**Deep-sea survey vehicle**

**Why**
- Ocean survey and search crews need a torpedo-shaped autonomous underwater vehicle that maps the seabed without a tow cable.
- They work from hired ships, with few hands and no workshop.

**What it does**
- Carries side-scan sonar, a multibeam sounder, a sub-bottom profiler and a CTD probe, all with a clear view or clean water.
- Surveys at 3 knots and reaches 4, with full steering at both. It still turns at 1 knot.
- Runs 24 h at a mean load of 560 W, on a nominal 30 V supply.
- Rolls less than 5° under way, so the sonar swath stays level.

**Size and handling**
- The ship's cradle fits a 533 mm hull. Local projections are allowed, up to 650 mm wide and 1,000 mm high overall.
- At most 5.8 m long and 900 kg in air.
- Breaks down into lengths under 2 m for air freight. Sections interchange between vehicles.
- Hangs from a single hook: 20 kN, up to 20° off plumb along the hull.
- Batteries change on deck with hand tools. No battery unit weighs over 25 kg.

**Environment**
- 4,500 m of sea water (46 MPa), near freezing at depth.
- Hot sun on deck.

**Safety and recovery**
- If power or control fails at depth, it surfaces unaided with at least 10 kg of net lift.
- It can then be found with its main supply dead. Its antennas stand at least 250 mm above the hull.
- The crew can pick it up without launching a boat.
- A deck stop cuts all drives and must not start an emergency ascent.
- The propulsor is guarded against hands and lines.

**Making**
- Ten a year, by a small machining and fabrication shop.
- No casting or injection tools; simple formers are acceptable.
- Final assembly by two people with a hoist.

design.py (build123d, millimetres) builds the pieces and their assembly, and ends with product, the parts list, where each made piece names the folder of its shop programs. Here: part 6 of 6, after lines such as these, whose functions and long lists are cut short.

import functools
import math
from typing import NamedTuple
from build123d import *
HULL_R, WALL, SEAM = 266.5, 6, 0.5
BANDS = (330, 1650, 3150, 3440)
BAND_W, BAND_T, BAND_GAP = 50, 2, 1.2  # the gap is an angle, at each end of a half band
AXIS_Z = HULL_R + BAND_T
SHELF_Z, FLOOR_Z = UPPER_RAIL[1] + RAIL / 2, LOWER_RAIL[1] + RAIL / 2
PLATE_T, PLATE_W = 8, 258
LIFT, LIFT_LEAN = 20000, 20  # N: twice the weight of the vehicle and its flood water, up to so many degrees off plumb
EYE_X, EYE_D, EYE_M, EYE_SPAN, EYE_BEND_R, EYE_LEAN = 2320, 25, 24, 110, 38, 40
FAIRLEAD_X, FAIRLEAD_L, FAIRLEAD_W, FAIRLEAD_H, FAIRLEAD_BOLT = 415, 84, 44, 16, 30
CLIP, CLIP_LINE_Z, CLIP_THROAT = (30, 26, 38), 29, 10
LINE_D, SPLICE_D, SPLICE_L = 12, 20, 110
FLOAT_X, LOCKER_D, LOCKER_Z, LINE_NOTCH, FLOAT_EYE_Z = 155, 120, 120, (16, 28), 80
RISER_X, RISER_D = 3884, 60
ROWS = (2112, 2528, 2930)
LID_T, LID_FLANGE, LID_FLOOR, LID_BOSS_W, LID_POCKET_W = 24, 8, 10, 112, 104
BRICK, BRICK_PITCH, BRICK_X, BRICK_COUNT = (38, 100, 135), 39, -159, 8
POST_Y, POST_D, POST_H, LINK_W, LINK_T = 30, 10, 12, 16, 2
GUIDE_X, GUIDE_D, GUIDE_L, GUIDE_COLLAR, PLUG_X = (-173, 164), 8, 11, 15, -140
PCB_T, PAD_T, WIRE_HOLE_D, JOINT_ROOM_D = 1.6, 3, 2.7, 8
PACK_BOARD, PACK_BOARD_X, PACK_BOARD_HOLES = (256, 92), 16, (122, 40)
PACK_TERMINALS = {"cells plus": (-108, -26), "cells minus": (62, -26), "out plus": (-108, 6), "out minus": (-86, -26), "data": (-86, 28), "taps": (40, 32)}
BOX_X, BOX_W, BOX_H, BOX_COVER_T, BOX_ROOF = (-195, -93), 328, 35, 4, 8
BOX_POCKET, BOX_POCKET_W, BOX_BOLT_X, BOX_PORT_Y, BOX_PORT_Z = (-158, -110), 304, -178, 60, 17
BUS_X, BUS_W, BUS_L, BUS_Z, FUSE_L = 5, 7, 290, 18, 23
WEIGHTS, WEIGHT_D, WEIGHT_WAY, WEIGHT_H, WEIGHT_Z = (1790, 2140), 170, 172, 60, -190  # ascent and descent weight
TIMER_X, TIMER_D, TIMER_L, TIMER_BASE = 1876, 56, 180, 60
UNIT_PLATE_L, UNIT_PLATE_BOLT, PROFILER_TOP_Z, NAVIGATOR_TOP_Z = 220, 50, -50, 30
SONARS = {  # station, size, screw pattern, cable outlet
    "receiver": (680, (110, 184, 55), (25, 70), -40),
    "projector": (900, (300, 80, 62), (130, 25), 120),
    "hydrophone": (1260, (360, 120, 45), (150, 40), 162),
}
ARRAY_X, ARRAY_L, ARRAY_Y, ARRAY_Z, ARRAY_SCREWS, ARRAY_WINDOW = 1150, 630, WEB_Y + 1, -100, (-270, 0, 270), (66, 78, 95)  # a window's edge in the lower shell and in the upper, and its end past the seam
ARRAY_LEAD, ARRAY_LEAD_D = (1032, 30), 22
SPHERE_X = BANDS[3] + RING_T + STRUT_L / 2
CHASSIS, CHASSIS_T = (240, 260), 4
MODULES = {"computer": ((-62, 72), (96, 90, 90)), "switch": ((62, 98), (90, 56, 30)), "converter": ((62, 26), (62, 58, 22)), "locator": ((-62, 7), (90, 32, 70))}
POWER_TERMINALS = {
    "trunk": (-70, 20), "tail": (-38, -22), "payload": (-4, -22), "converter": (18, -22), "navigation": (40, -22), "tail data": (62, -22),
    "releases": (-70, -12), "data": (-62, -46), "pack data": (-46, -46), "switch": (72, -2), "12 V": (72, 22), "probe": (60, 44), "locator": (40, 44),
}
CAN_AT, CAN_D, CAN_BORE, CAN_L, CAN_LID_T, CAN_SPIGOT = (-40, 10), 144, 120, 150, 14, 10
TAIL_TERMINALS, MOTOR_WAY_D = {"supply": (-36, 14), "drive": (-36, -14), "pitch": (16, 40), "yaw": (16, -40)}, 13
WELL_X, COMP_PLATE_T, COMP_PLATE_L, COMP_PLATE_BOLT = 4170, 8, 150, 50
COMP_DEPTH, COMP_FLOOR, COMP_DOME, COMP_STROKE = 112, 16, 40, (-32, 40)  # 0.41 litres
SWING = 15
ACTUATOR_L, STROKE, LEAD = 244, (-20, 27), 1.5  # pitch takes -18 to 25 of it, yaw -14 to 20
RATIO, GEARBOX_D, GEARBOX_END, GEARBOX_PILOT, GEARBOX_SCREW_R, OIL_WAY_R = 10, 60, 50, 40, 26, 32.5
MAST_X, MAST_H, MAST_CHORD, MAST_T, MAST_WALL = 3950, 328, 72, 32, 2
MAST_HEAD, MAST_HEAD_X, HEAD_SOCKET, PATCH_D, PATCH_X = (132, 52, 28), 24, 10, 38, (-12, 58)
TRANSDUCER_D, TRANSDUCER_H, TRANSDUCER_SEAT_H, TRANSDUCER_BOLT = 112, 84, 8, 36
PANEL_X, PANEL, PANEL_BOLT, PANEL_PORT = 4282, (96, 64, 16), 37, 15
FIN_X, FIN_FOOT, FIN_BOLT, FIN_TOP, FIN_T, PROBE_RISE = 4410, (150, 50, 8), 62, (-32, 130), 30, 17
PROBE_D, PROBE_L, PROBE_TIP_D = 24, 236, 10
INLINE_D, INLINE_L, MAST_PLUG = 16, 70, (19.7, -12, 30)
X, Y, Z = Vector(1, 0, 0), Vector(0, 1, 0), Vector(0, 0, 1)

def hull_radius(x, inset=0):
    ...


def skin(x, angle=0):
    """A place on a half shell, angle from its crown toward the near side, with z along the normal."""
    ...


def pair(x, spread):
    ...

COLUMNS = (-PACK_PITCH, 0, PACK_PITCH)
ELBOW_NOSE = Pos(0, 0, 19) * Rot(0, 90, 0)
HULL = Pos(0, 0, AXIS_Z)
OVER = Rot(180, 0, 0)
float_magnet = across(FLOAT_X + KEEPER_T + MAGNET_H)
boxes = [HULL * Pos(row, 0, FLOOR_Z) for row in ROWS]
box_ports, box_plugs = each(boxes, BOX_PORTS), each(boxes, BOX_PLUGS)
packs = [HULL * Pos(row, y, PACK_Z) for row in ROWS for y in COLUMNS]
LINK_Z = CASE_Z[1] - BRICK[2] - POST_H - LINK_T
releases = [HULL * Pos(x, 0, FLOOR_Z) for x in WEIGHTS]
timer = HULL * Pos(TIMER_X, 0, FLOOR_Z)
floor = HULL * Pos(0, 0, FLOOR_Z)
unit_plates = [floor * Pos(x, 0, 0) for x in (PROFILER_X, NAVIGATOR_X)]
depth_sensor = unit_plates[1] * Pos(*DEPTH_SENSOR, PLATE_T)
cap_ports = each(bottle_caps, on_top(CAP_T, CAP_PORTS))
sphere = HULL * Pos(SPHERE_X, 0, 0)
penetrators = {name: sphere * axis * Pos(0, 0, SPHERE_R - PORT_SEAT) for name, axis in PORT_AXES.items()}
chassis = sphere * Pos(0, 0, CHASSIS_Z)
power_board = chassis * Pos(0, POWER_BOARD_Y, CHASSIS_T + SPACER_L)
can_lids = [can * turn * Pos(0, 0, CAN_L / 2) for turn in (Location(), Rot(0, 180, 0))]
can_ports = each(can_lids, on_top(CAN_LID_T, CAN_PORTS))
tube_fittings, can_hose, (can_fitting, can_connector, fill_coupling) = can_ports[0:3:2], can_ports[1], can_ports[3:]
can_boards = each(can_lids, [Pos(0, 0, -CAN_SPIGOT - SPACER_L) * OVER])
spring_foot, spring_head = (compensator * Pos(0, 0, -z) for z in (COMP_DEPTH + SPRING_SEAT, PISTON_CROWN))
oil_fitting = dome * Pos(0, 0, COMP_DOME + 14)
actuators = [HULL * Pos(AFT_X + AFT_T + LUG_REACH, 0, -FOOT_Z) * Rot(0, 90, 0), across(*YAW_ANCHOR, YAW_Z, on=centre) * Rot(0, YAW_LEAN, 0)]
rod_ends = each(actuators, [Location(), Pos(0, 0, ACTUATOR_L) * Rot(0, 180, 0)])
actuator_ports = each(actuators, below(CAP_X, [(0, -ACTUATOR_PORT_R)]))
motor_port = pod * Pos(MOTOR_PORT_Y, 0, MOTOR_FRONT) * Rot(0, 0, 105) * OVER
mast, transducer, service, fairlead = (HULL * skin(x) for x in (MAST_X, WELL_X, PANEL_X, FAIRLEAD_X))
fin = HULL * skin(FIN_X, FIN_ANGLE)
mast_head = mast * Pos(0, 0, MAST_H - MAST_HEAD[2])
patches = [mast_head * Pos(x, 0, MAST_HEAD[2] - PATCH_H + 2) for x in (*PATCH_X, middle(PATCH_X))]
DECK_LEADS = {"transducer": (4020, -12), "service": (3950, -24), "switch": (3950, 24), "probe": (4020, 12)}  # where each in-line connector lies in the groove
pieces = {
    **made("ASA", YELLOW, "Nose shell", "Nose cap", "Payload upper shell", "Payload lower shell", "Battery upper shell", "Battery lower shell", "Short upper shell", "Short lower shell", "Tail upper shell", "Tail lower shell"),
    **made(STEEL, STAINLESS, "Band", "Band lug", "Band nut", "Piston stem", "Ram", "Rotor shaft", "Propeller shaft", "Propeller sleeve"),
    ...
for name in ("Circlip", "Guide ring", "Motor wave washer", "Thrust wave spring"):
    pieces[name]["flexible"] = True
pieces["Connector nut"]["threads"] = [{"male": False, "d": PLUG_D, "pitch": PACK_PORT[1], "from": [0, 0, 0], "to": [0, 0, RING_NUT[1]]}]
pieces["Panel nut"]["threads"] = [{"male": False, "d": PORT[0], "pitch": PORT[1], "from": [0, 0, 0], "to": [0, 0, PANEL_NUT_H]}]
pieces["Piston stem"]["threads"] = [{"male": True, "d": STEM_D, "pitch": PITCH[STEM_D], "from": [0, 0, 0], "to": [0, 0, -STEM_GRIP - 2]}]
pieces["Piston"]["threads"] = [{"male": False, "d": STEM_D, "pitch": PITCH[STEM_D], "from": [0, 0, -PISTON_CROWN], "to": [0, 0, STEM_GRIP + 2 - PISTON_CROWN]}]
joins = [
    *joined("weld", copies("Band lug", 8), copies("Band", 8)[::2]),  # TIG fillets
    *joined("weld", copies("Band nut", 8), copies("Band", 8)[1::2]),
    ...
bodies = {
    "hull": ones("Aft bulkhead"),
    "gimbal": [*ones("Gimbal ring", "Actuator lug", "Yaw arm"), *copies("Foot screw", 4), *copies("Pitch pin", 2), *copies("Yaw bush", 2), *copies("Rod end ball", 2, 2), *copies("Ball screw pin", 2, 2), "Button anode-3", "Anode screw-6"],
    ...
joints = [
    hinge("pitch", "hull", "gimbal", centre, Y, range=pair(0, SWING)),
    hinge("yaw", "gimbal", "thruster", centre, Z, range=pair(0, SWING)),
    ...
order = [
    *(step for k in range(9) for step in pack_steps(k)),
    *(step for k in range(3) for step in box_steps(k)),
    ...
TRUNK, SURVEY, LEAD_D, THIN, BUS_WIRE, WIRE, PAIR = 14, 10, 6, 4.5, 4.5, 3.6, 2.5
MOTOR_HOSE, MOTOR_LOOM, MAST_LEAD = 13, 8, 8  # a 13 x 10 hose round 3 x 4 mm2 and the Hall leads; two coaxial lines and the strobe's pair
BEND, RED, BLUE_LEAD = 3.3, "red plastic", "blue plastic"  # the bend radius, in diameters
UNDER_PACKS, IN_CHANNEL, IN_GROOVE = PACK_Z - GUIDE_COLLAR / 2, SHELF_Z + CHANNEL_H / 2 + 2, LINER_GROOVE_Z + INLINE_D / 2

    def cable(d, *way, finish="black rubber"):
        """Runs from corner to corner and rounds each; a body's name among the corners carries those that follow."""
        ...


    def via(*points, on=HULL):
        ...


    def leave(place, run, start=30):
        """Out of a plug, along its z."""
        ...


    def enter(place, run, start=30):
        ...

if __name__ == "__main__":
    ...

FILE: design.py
    def pack_wiring(pack):
        pad = lambda name: pack * Pos(PACK_BOARD_X, 0, LID_FLOOR + PAD_T + PCB_T) * Pos(PACK_TERMINALS[name])
        post = lambda k: pack * Pos(BRICK_X + BRICK_PITCH * k, -POST_Y, LINK_Z + LINK_T) * OVER
        plug = lambda x, y: pack * Pos(PLUG_X + x, y, LID_FLOOR + 6)
        return [
            cable(WIRE, leave(pad("cells plus"), 15, 0), enter(post(0), 21, 0), finish="red plastic"),
            cable(WIRE, leave(pad("cells minus"), 15, 0), enter(post(BRICK_COUNT - 1), 21, 0)),
            cable(WIRE, leave(pad("out plus"), 17, 0), enter(plug(2, 3), 14, 0), finish="red plastic"),
            cable(WIRE, leave(pad("out minus"), 29, 0), enter(plug(2, -3), 26, 0)),
            cable(2, leave(pad("data"), 14, 6), enter(plug(-3, 0), 22, 0)),
            cable(3, leave(pad("taps"), 14, 6), enter(pack * Pos(BRICK_X + BRICK_PITCH / 2, POST_Y, LINK_Z) * OVER, 14, 0)),
        ]

    def box_wiring(box):
        """Each connector's plus goes to a fuse and its minus to the other bar; one pair carries the data past the three sockets."""
        stem, bar, tab = BOX_X[1] - 14, PLUG_X - BUS_X, PLUG_X + BUS_X + FUSE_L - BUS_W / 2 - 2
        wires = []
        for y in pair(0, BOX_PORT_Y):
            wires.append(cable(BUS_WIRE, via((stem, y + 3, BOX_PORT_Z + 3), (tab, y + 3, BUS_Z + 3), on=box), finish=RED))
            wires.append(cable(BUS_WIRE, via((stem, y - 3, BOX_PORT_Z - 3), (PLUG_X + 12, y - 4, BUS_Z - 6), (bar, y - 4, BUS_Z - 4), on=box)))
            wires.append(cable(PAIR, via((stem, y + 3, BOX_PORT_Z - 4), (PLUG_X + 19, y + 3, 10), on=box), finish=BLUE_LEAD))
        wires.append(cable(PAIR, via((PLUG_X + 19, COLUMNS[0], 8), (PLUG_X + 19, COLUMNS[-1], 8), on=box), finish=BLUE_LEAD))
        return wires + [cable(PAIR, via((PLUG_X + 19, y, 8), (PLUG_X + 8, y + 4, BUS_Z + 2), on=box), finish=BLUE_LEAD) for y in COLUMNS]

    def over_boxes(row):
        """From a box's outlet up into the gap under the packs."""
        return leave(box_ports[2 * ROWS.index(row) + 1], 60, 36) + via((row + 90, BOX_PORT_Y, UNDER_PACKS))

    def to_riser(port, d, loop_x, side, rise, lane, start=30):
        """From an aft penetrator through a loop behind the sphere, which pays out 250 mm as the cover is lifted, and up the riser."""
        place = penetrators[port]
        run = (loop_x - place.position.X) / place.z_axis.direction.X - start
        return [leave(place, run, start), via((loop_x, side * 150, rise), (loop_x, side * 150, rise + 19 * BEND), (lane[0], lane[1], 62), (*lane, IN_GROOVE))]

    def deck_lead(port, d, loop, lane, *fitting):
        """The hull's half of a fitting's lead, and the fitting's own half beyond the in-line connector."""
        x, y = DECK_LEADS[port]
        return [cable(d, *to_riser(port, d, *loop, (RISER_X + lane, 0.8 * y)), via((x - 25, y, IN_GROOVE), (x, y, IN_GROOVE))), cable(d, via((x + INLINE_L, y, IN_GROOVE), (x + INLINE_L + 30, y, IN_GROOVE)), *fitting)]

    def under(x, height):
        """Up from the groove into a fitting."""
        return enter(HULL * skin(x), IN_GROOVE - hull_radius(x) - height, height)

    def in_sphere(port, d, end, top, shift=(0, 0), finish="black rubber"):
        """From the stem of a penetrator up to a height over the sphere's centre, across, and down into a socket."""
        inner = leave(penetrators[port] * Pos(shift), -24 - 3 * shift[1], -24)
        return cable(d, inner, via((inner[1].X - SPHERE_X, inner[1].Y, top), on=sphere), down_to(end, top), finish=finish)

    down_to = lambda end, top: enter(end, AXIS_Z + top - end.position.Z, 0)
    link = lambda d, start, end, top, finish: cable(d, down_to(start, top)[::-1], down_to(end, top), finish=finish)
    power_socket = lambda name, y=0: power_board * Pos(*POWER_TERMINALS[name], PCB_T) * Pos(0, y, 8)
    module_top = lambda name, x=0, y=0: chassis * Pos(MODULES[name][0]) * Pos(x, y, CHASSIS_T + MODULES[name][1][2])
    tail_socket = lambda name: can_boards[0] * Pos(*TAIL_TERMINALS[name], PCB_T)
    drive_top = lambda x, y: can_boards[1] * Pos(x, y, 26)
    outlet = lambda kind: floor * Pos(SONARS[kind][0] + SONARS[kind][3], 0, 0)
    array_lead = lambda side: via((ARRAY_LEAD[0], side * ARRAY_Y, ARRAY_LEAD[1]), (ARRAY_LEAD[0], side * 35, ARRAY_LEAD[1]))
    navigator_top = lambda x, y: unit_plates[1] * Pos(x, y, NAVIGATOR_TOP_Z - FLOOR_Z)
    timer_top = lambda y: timer * Pos(0, y, PLATE_T + TIMER_D - 2)
    eye_leg, on_deck, in_clip, in_notch = EYE_X - EYE_SPAN / 2, HULL_R + BAND_T + LINE_D / 2, HULL_R + CLIP_LINE_Z, FLOAT_X + LINE_D / 2 + 2
    in_locker = via((FLOAT_X + 32, 0, FLOAT_EYE_Z), (295, 0, FLOAT_EYE_Z), (295, 0, FLOAT_EYE_Z + 80), (in_notch, 0, FLOAT_EYE_Z + 80))
    over_nose = via((in_notch, 0, 244), (250, 0, 270), (BANDS[0], 0, on_deck + 4), (FAIRLEAD_X - 42, 0, in_clip), (FAIRLEAD_X + 42, 0, in_clip), (FAIRLEAD_X + 200, 0, on_deck))

    # Rails and loads
    #   30 V bus (27 to 34 V, 40 A): nine packs of 10 A, each behind its own fuse and switches -> junction boxes -> trunk -> power board;
    #     each length of trunk has a 50 A fuse at each box, and the first box's spare connector is capped
    #   tail, 30 A: motor drive (30 A; phases and Hall sensors in the motor's oil hose) and tail board (3 A; two DRV8825 for the
    #     steppers of 1.8 A, whose encoders share their oil tubes; leak probe)
    #   payload, 7 A: both bottles, and from them the profiler, the multibeam and the side-scan arrays
    #   navigation, 2 A: navigation unit, which feeds and reads the depth sensor
    #   releases, 2 A: three coils, one at a time, by way of the release timer; its pressure switch lets the weights go only below 5 m
    #   converter, 5 A -> 12 V, 8 A: computer, network switch, locator and probe
    # Data
    #   RS-485: computer -> power board -> tail board (in the tail's trunk), packs (in the battery trunk), probe and locator
    #   Ethernet: computer -> network switch -> sonar processors, navigation unit, locator and service connector
    #   coaxial: locator -> positioning and link antennas; the computer's acoustic modem feeds the transducer
    # Stop and emergency
    #   the deck switch opens the gates of tail, payload, navigation and converter, and the return of all three coils, so a stop drops nothing;
    #     there is no brake, as the lead screws lock themselves
    #   if the power board's heartbeat stops at depth, or after 30 h, the release timer drops both weights from its own cells,
    #     and frees the nose float two minutes after the vehicle is back above 5 m
    #   the nose float is let go only after both weights, which leaves the hull about 8 kg light
    #   without the bus, the locator keeps the strobe and the satellite link alive from its own cells
    cables = [
        cable(LINE_D, in_locker, over_nose, via((eye_leg - SPLICE_L, 0, on_deck)), finish="#d8281e fabric"),
        cable(SPLICE_D, via((eye_leg - SPLICE_L, 0, HULL_R + SPLICE_D / 2), (eye_leg, 0, HULL_R + SPLICE_D)), finish="#d8281e fabric"),
        *(wire for pack in packs for wire in pack_wiring(pack)),
        *(wire for box in boxes for wire in box_wiring(box)),
        *(cable(TRUNK, over_boxes(ROWS[k]), via((ROWS[k + 1] + 45, BOX_PORT_Y, UNDER_PACKS)), enter(box_ports[2 * k + 2], 102, 36)) for k in (0, 1)),
        cable(TRUNK, over_boxes(ROWS[2]), via((BANDS[2], BOX_PORT_Y, UNDER_PACKS), (3235, 115, -130)), enter(penetrators["trunk"], 26, 36)),
        # Releases
        cable(8, leave(penetrators["releases"], 18), via((3250, -116, -70), (3195, -92, 45), (3140, -20, IN_CHANNEL)), enter(timer_top(-20), IN_CHANNEL - FLOOR_Z - PLATE_T - TIMER_D + 2, 0)),
        cable(THIN, via((TIMER_X - TIMER_D / 2, 0, -150)), enter(releases[0], -150 - FLOOR_Z, 0)),
        cable(THIN, via((TIMER_X + TIMER_D / 2 - 2, -70, UNDER_PACKS), (WEIGHTS[1] - 100, -70, UNDER_PACKS)), enter(releases[1], UNDER_PACKS - FLOOR_Z, 0)),
        cable(THIN, leave(timer_top(20), IN_CHANNEL - FLOOR_Z - PLATE_T - TIMER_D + 2, 0), via((372, 20, IN_CHANNEL)), enter(float_magnet, 182, 0)),
        # Payload and navigation
        cable(SURVEY, leave(penetrators["payload"], 18), via((3270, 112, -37), (3195, 72, 34), (3150, 0, IN_CHANNEL), (1455, 0, IN_CHANNEL)), enter(cap_ports[9], 38)),
        cable(SURVEY, leave(cap_ports[6], 56)),
        cable(LEAD_D, leave(cap_ports[10], 28), enter(outlet("hydrophone"), 40, 0)),
        cable(LEAD_D, leave(cap_ports[4], 21), enter(outlet("projector"), 40, 0)),
        cable(LEAD_D, leave(cap_ports[1], 24), via((610, 28, -128)), enter(outlet("receiver"), 30, 0)),
        cable(LEAD_D, leave(cap_ports[0], 40), enter(unit_plates[0] * Pos(0, 0, PROFILER_TOP_Z - FLOOR_Z), 50, 20)),
        *(cable(LEAD_D, array_lead(side), enter(cap_ports[k], 21)) for side, k in ((1, 7), (-1, 8))),
        *(cable(THIN, leave(cap_ports[k], -64 if k // 3 % 2 else -54, -14)) for k in (0, 1, 3, 4, 6, 7, 8, 9, 10)),
        cable(8, leave(penetrators["navigation"], 20), via((3315, -108, 10), (3240, -85, 45), (3190, -20, 50), (3215, 5, IN_CHANNEL)), enter(navigator_top(0, 0), IN_CHANNEL - NAVIGATOR_TOP_Z - 20, 20)),
        cable(THIN, leave(depth_sensor, 30, 110), via((3200, -50, -10), (3200, -40, 40)), enter(navigator_top(-50, -30), 30, 0)),
        # Deck fittings: the hull's halves are plugged in and laid before the foam, and mated with the cover held above its place
        cable(MAST_LEAD, *to_riser("mast", MAST_LEAD, 3922, -1, -41, (RISER_X + 12, 0), 36), under(MAST_X, MAST_PLUG[1])),
        cable(MAST_LEAD, leave(mast, MAST_H - MAST_HEAD[2] + 4 - MAST_PLUG[2], MAST_PLUG[2])),
        *(cable(1.3, via((0, 0, 4), (0, 0, 15), on=mast_head), enter(patch, -5, 0)) for patch in patches),
        *deck_lead("transducer", LEAD_D, (3900, -1, 10), -12, under(WELL_X, TRANSDUCER_SEAT_H)),
        *deck_lead("service", THIN, (3861, -1, -50), 4, via((WELL_X + 50, -24, IN_GROOVE)), under(PANEL_X - PANEL_PORT, 2)),
        *deck_lead("switch", THIN, (3905, 1, 10), 4, via((PANEL_X - 15, 24, IN_GROOVE)), under(PANEL_X + PANEL_PORT, 2)),
        *deck_lead("probe", THIN, (3880, 1, -70), -12, via((PANEL_X + 60, 12, IN_GROOVE - 5), (FIN_X - 4, 12, IN_GROOVE - 5)), enter(fin, -20, -WALL), via((FIN_TOP[0] + 3, 0, FIN_TOP[1] - PROBE_D / 2), on=fin)),
        # Inside the sphere
        *(in_sphere(port, BUS_WIRE, power_socket(port, y), top, (0, shift), finish) for port, top in (("trunk", 50), ("tail", 24)) for y, shift, finish in ((0, -3, "black rubber"), (7.2, 3, RED))),
        in_sphere("trunk", PAIR, power_socket("pack data"), 62, (4, 0), BLUE_LEAD),
        in_sphere("tail", PAIR, power_socket("tail data"), -10, (4, 0), BLUE_LEAD),
        in_sphere("payload", THIN, power_socket("payload"), 72, (0, -2.5), RED),
        in_sphere("payload", THIN, module_top("switch", -30, 12), 84, (0, 2.5), BLUE_LEAD),
        in_sphere("navigation", THIN, power_socket("navigation"), 36, (0, -2.5), RED),
        in_sphere("navigation", THIN, module_top("switch", -30, -12), 94, (0, 2.5), BLUE_LEAD),
        in_sphere("releases", THIN, power_socket("releases"), -10),
        in_sphere("switch", 3, power_socket("switch"), 8),
        in_sphere("probe", 3, power_socket("probe"), 0),
        in_sphere("transducer", THIN, module_top("computer", 0, -25), 42),
        in_sphere("service", THIN, module_top("switch", 35, -12), 0, finish=BLUE_LEAD),
        *(in_sphere("mast", PAIR, module_top("locator", x), top, (0, shift)) for x, top, shift in ((35, 16, -4), (22, 30, 0), (9, 56, 4))),
        link(THIN, power_socket("converter"), module_top("converter", -20, -15), -14, RED),
        link(3, power_socket("12 V"), module_top("converter", 20, -15), -30, RED),
        link(3, power_socket("locator"), module_top("locator", -10, -8), 8, RED),
        link(PAIR, power_socket("data"), module_top("computer", -35, -25), 28, BLUE_LEAD),
        link(3, module_top("converter", -8, 15), module_top("computer", 20, -10), 28, RED),
        link(3, module_top("converter", 8, 15), module_top("switch", 20, -12), -28, RED),
        link(THIN, module_top("switch", -15, 20), module_top("computer", 35, 35), 32, BLUE_LEAD),
        link(THIN, module_top("switch", 0, 0), module_top("locator", -22, 8), 66, BLUE_LEAD),
        # Tail: drawn empty and filled through the can's self-sealing coupling until the piston stands at mid stroke;
        # the compensator's hose feeds the can, and the wires to motor and actuators run in oil tubes
        cable(TRUNK, leave(penetrators["tail"], 20, 36), via((3925, -152, -55), (4060, -152, -15), (4215, -152, -15)), enter(can_connector, 50, 36)),
        cable(8, leave(oil_fitting, 50), enter(can_fitting, 50), finish="clear"),
        # The motor's hose stands in an arch, whose slack lets the thruster pitch and yaw fully at once
        cable(MOTOR_HOSE, leave(can_hose, 40, 32), via((4625, -90, 115), (4690, -95, 105)), "thruster", enter(motor_port * ELBOW_NOSE, 20), finish="clear"),
        cable(LEAD_D, leave(can_ports[2], 60), via((4617, -70, -66)), "pitch actuator", via((0, -62, -14), on=actuators[0]), enter(actuator_ports[0], 22, 20), finish="clear"),
        cable(LEAD_D, leave(can_ports[0], 36), via((4680, -26, 10), (4670, 30, -30), (4585, 40, -20)), "yaw actuator", enter(actuator_ports[1], 27, 20), finish="clear"),
        *(cable(BUS_WIRE, leave(can_connector * Pos(0, y, 0), -22, -14), finish=finish) for y, finish in ((-3, "black rubber"), (3, RED))),
        cable(PAIR, leave(can_connector * Pos(-4, 0, 0), -15, -14), via((-10, 46, -29), (-10, 46, -100), on=can_lids[1] * Pos(0, 0, CAN_LID_T)), enter(tail_socket("supply") * Pos(5, 0, 0), 14, 6), finish=BLUE_LEAD),
        cable(MOTOR_LOOM, leave(can_hose, -102, -14)),
        *(cable(2, leave(can_ports[k], -16, -14), via((0, y, -30), (0, y, -58), on=can_hose), enter(tail_socket(name), 14, 6)) for k, y, name in ((0, 5, "yaw"), (2, -5, "pitch"))),
        *(cable(3, leave(tail_socket(name), 24, 6), enter(drive_top(-20, y), 24, 0)) for name, y in (("supply", 14), ("drive", -14))),
        *(cable(3, f"{axis} actuator", leave(place, -8, -12), finish=RED) for axis, place in zip(("pitch", "yaw"), actuator_ports)),
        cable(MOTOR_LOOM, "thruster", leave(motor_port, -15, -14), finish=RED),
    ]

    product = {
        "name": "Deep-sea survey AUV, 533 mm",
        "yearly": 10,
        "pieces": pieces,
        "bodies": bodies,
        "joins": joins,
        "joints": joints,
        "stops": [{"joint": "compensator", "at": COMP_STROKE[0], "between": ["Stop collar-1", "Compensator body-1"]}],
        "loops": [
            {"between": ["pitch ram", "gimbal"], "at": rod_ends[1].position, "axis": Y},
            {"between": ["yaw ram", "thruster"], "at": rod_ends[3].position, "axis": Z},
        ],
        "couples": [
            {"follows": "rotor", "drive": "propeller", "ratio": RATIO, "between": ["Gearbox input-1", "Gearbox output-1"], "unit": True},
            {"follows": "pitch screw", "drive": "pitch stroke", "ratio": -360 / LEAD, "between": ["Lead screw-1", "Lead nut-1"], "unit": True},
            {"follows": "yaw screw", "drive": "yaw stroke", "ratio": -360 / LEAD, "between": ["Lead screw-2", "Lead nut-2"], "unit": True},
        ],
        # Each stepper pushes 800 N rated and 1,100 N at its peak. The ratings hold on the shortest levers: 50 mm in pitch (83 at rest), 42 in yaw (67).
        # At full helm the water turns the duct back with 17 N m at 3 knots, and with 39 N m at 4.5.
        "drives": [
            {"joint": "pitch", "by": ["Stepper-1", "Lead screw-1"], "rated": 40, "peak": 55, "speed": 15},
            {"joint": "yaw", "by": ["Stepper-2", "Lead screw-2"], "rated": 34, "peak": 46, "speed": 15},
            {"joint": "propeller", "by": ["Stator-1", "Rotor-1"], "rated": 14.4, "peak": 22, "speed": 2400},
        ],
        "springs": [{"copy": "Compensator spring-1", "from": ["hull", spring_foot.position], "to": ["piston", spring_head.position]}],
        "bends": [["Diaphragm-1", "Piston-1"], ["Diaphragm-1", "Piston stem-1"]],
        "cables": cables,
        "order": order,
        "show": [
            {"move": {"propeller": 720}, "seconds": 1, "steady": True},
            {"move": {"propeller": 1440, "pitch": SWING}, "seconds": 1, "steady": True},
            {"move": {"propeller": 2160, "pitch": 0, "yaw": SWING}, "seconds": 1, "steady": True},
            {"move": {"propeller": 2880, "pitch": -SWING, "yaw": 0}, "seconds": 1, "steady": True},
            {"move": {"propeller": 3600, "pitch": 0, "yaw": -SWING}, "seconds": 1, "steady": True},
            {"move": {"propeller": 4320, "yaw": 0}, "seconds": 1, "steady": True},
        ],
        "balances": True,  # it swims, with its weight 33 mm under its buoyancy
        "stands": False,  # on deck it hangs by its eye, or lies in a cradle
        "carries": [{"on": ["Lifting eye-1"], "newtons": LIFT, "way": [0, 0, 1]}],
        "spec": {"size": [5200, None, None], "grams": 750000, "volts": 30, "watts": 560, "run_hours": 24, "loads": [{"on": "Lifting eye-1", "newtons": LIFT, "way": Z.rotate(Axis.Y, -LIFT_LEAN)}]},
    }
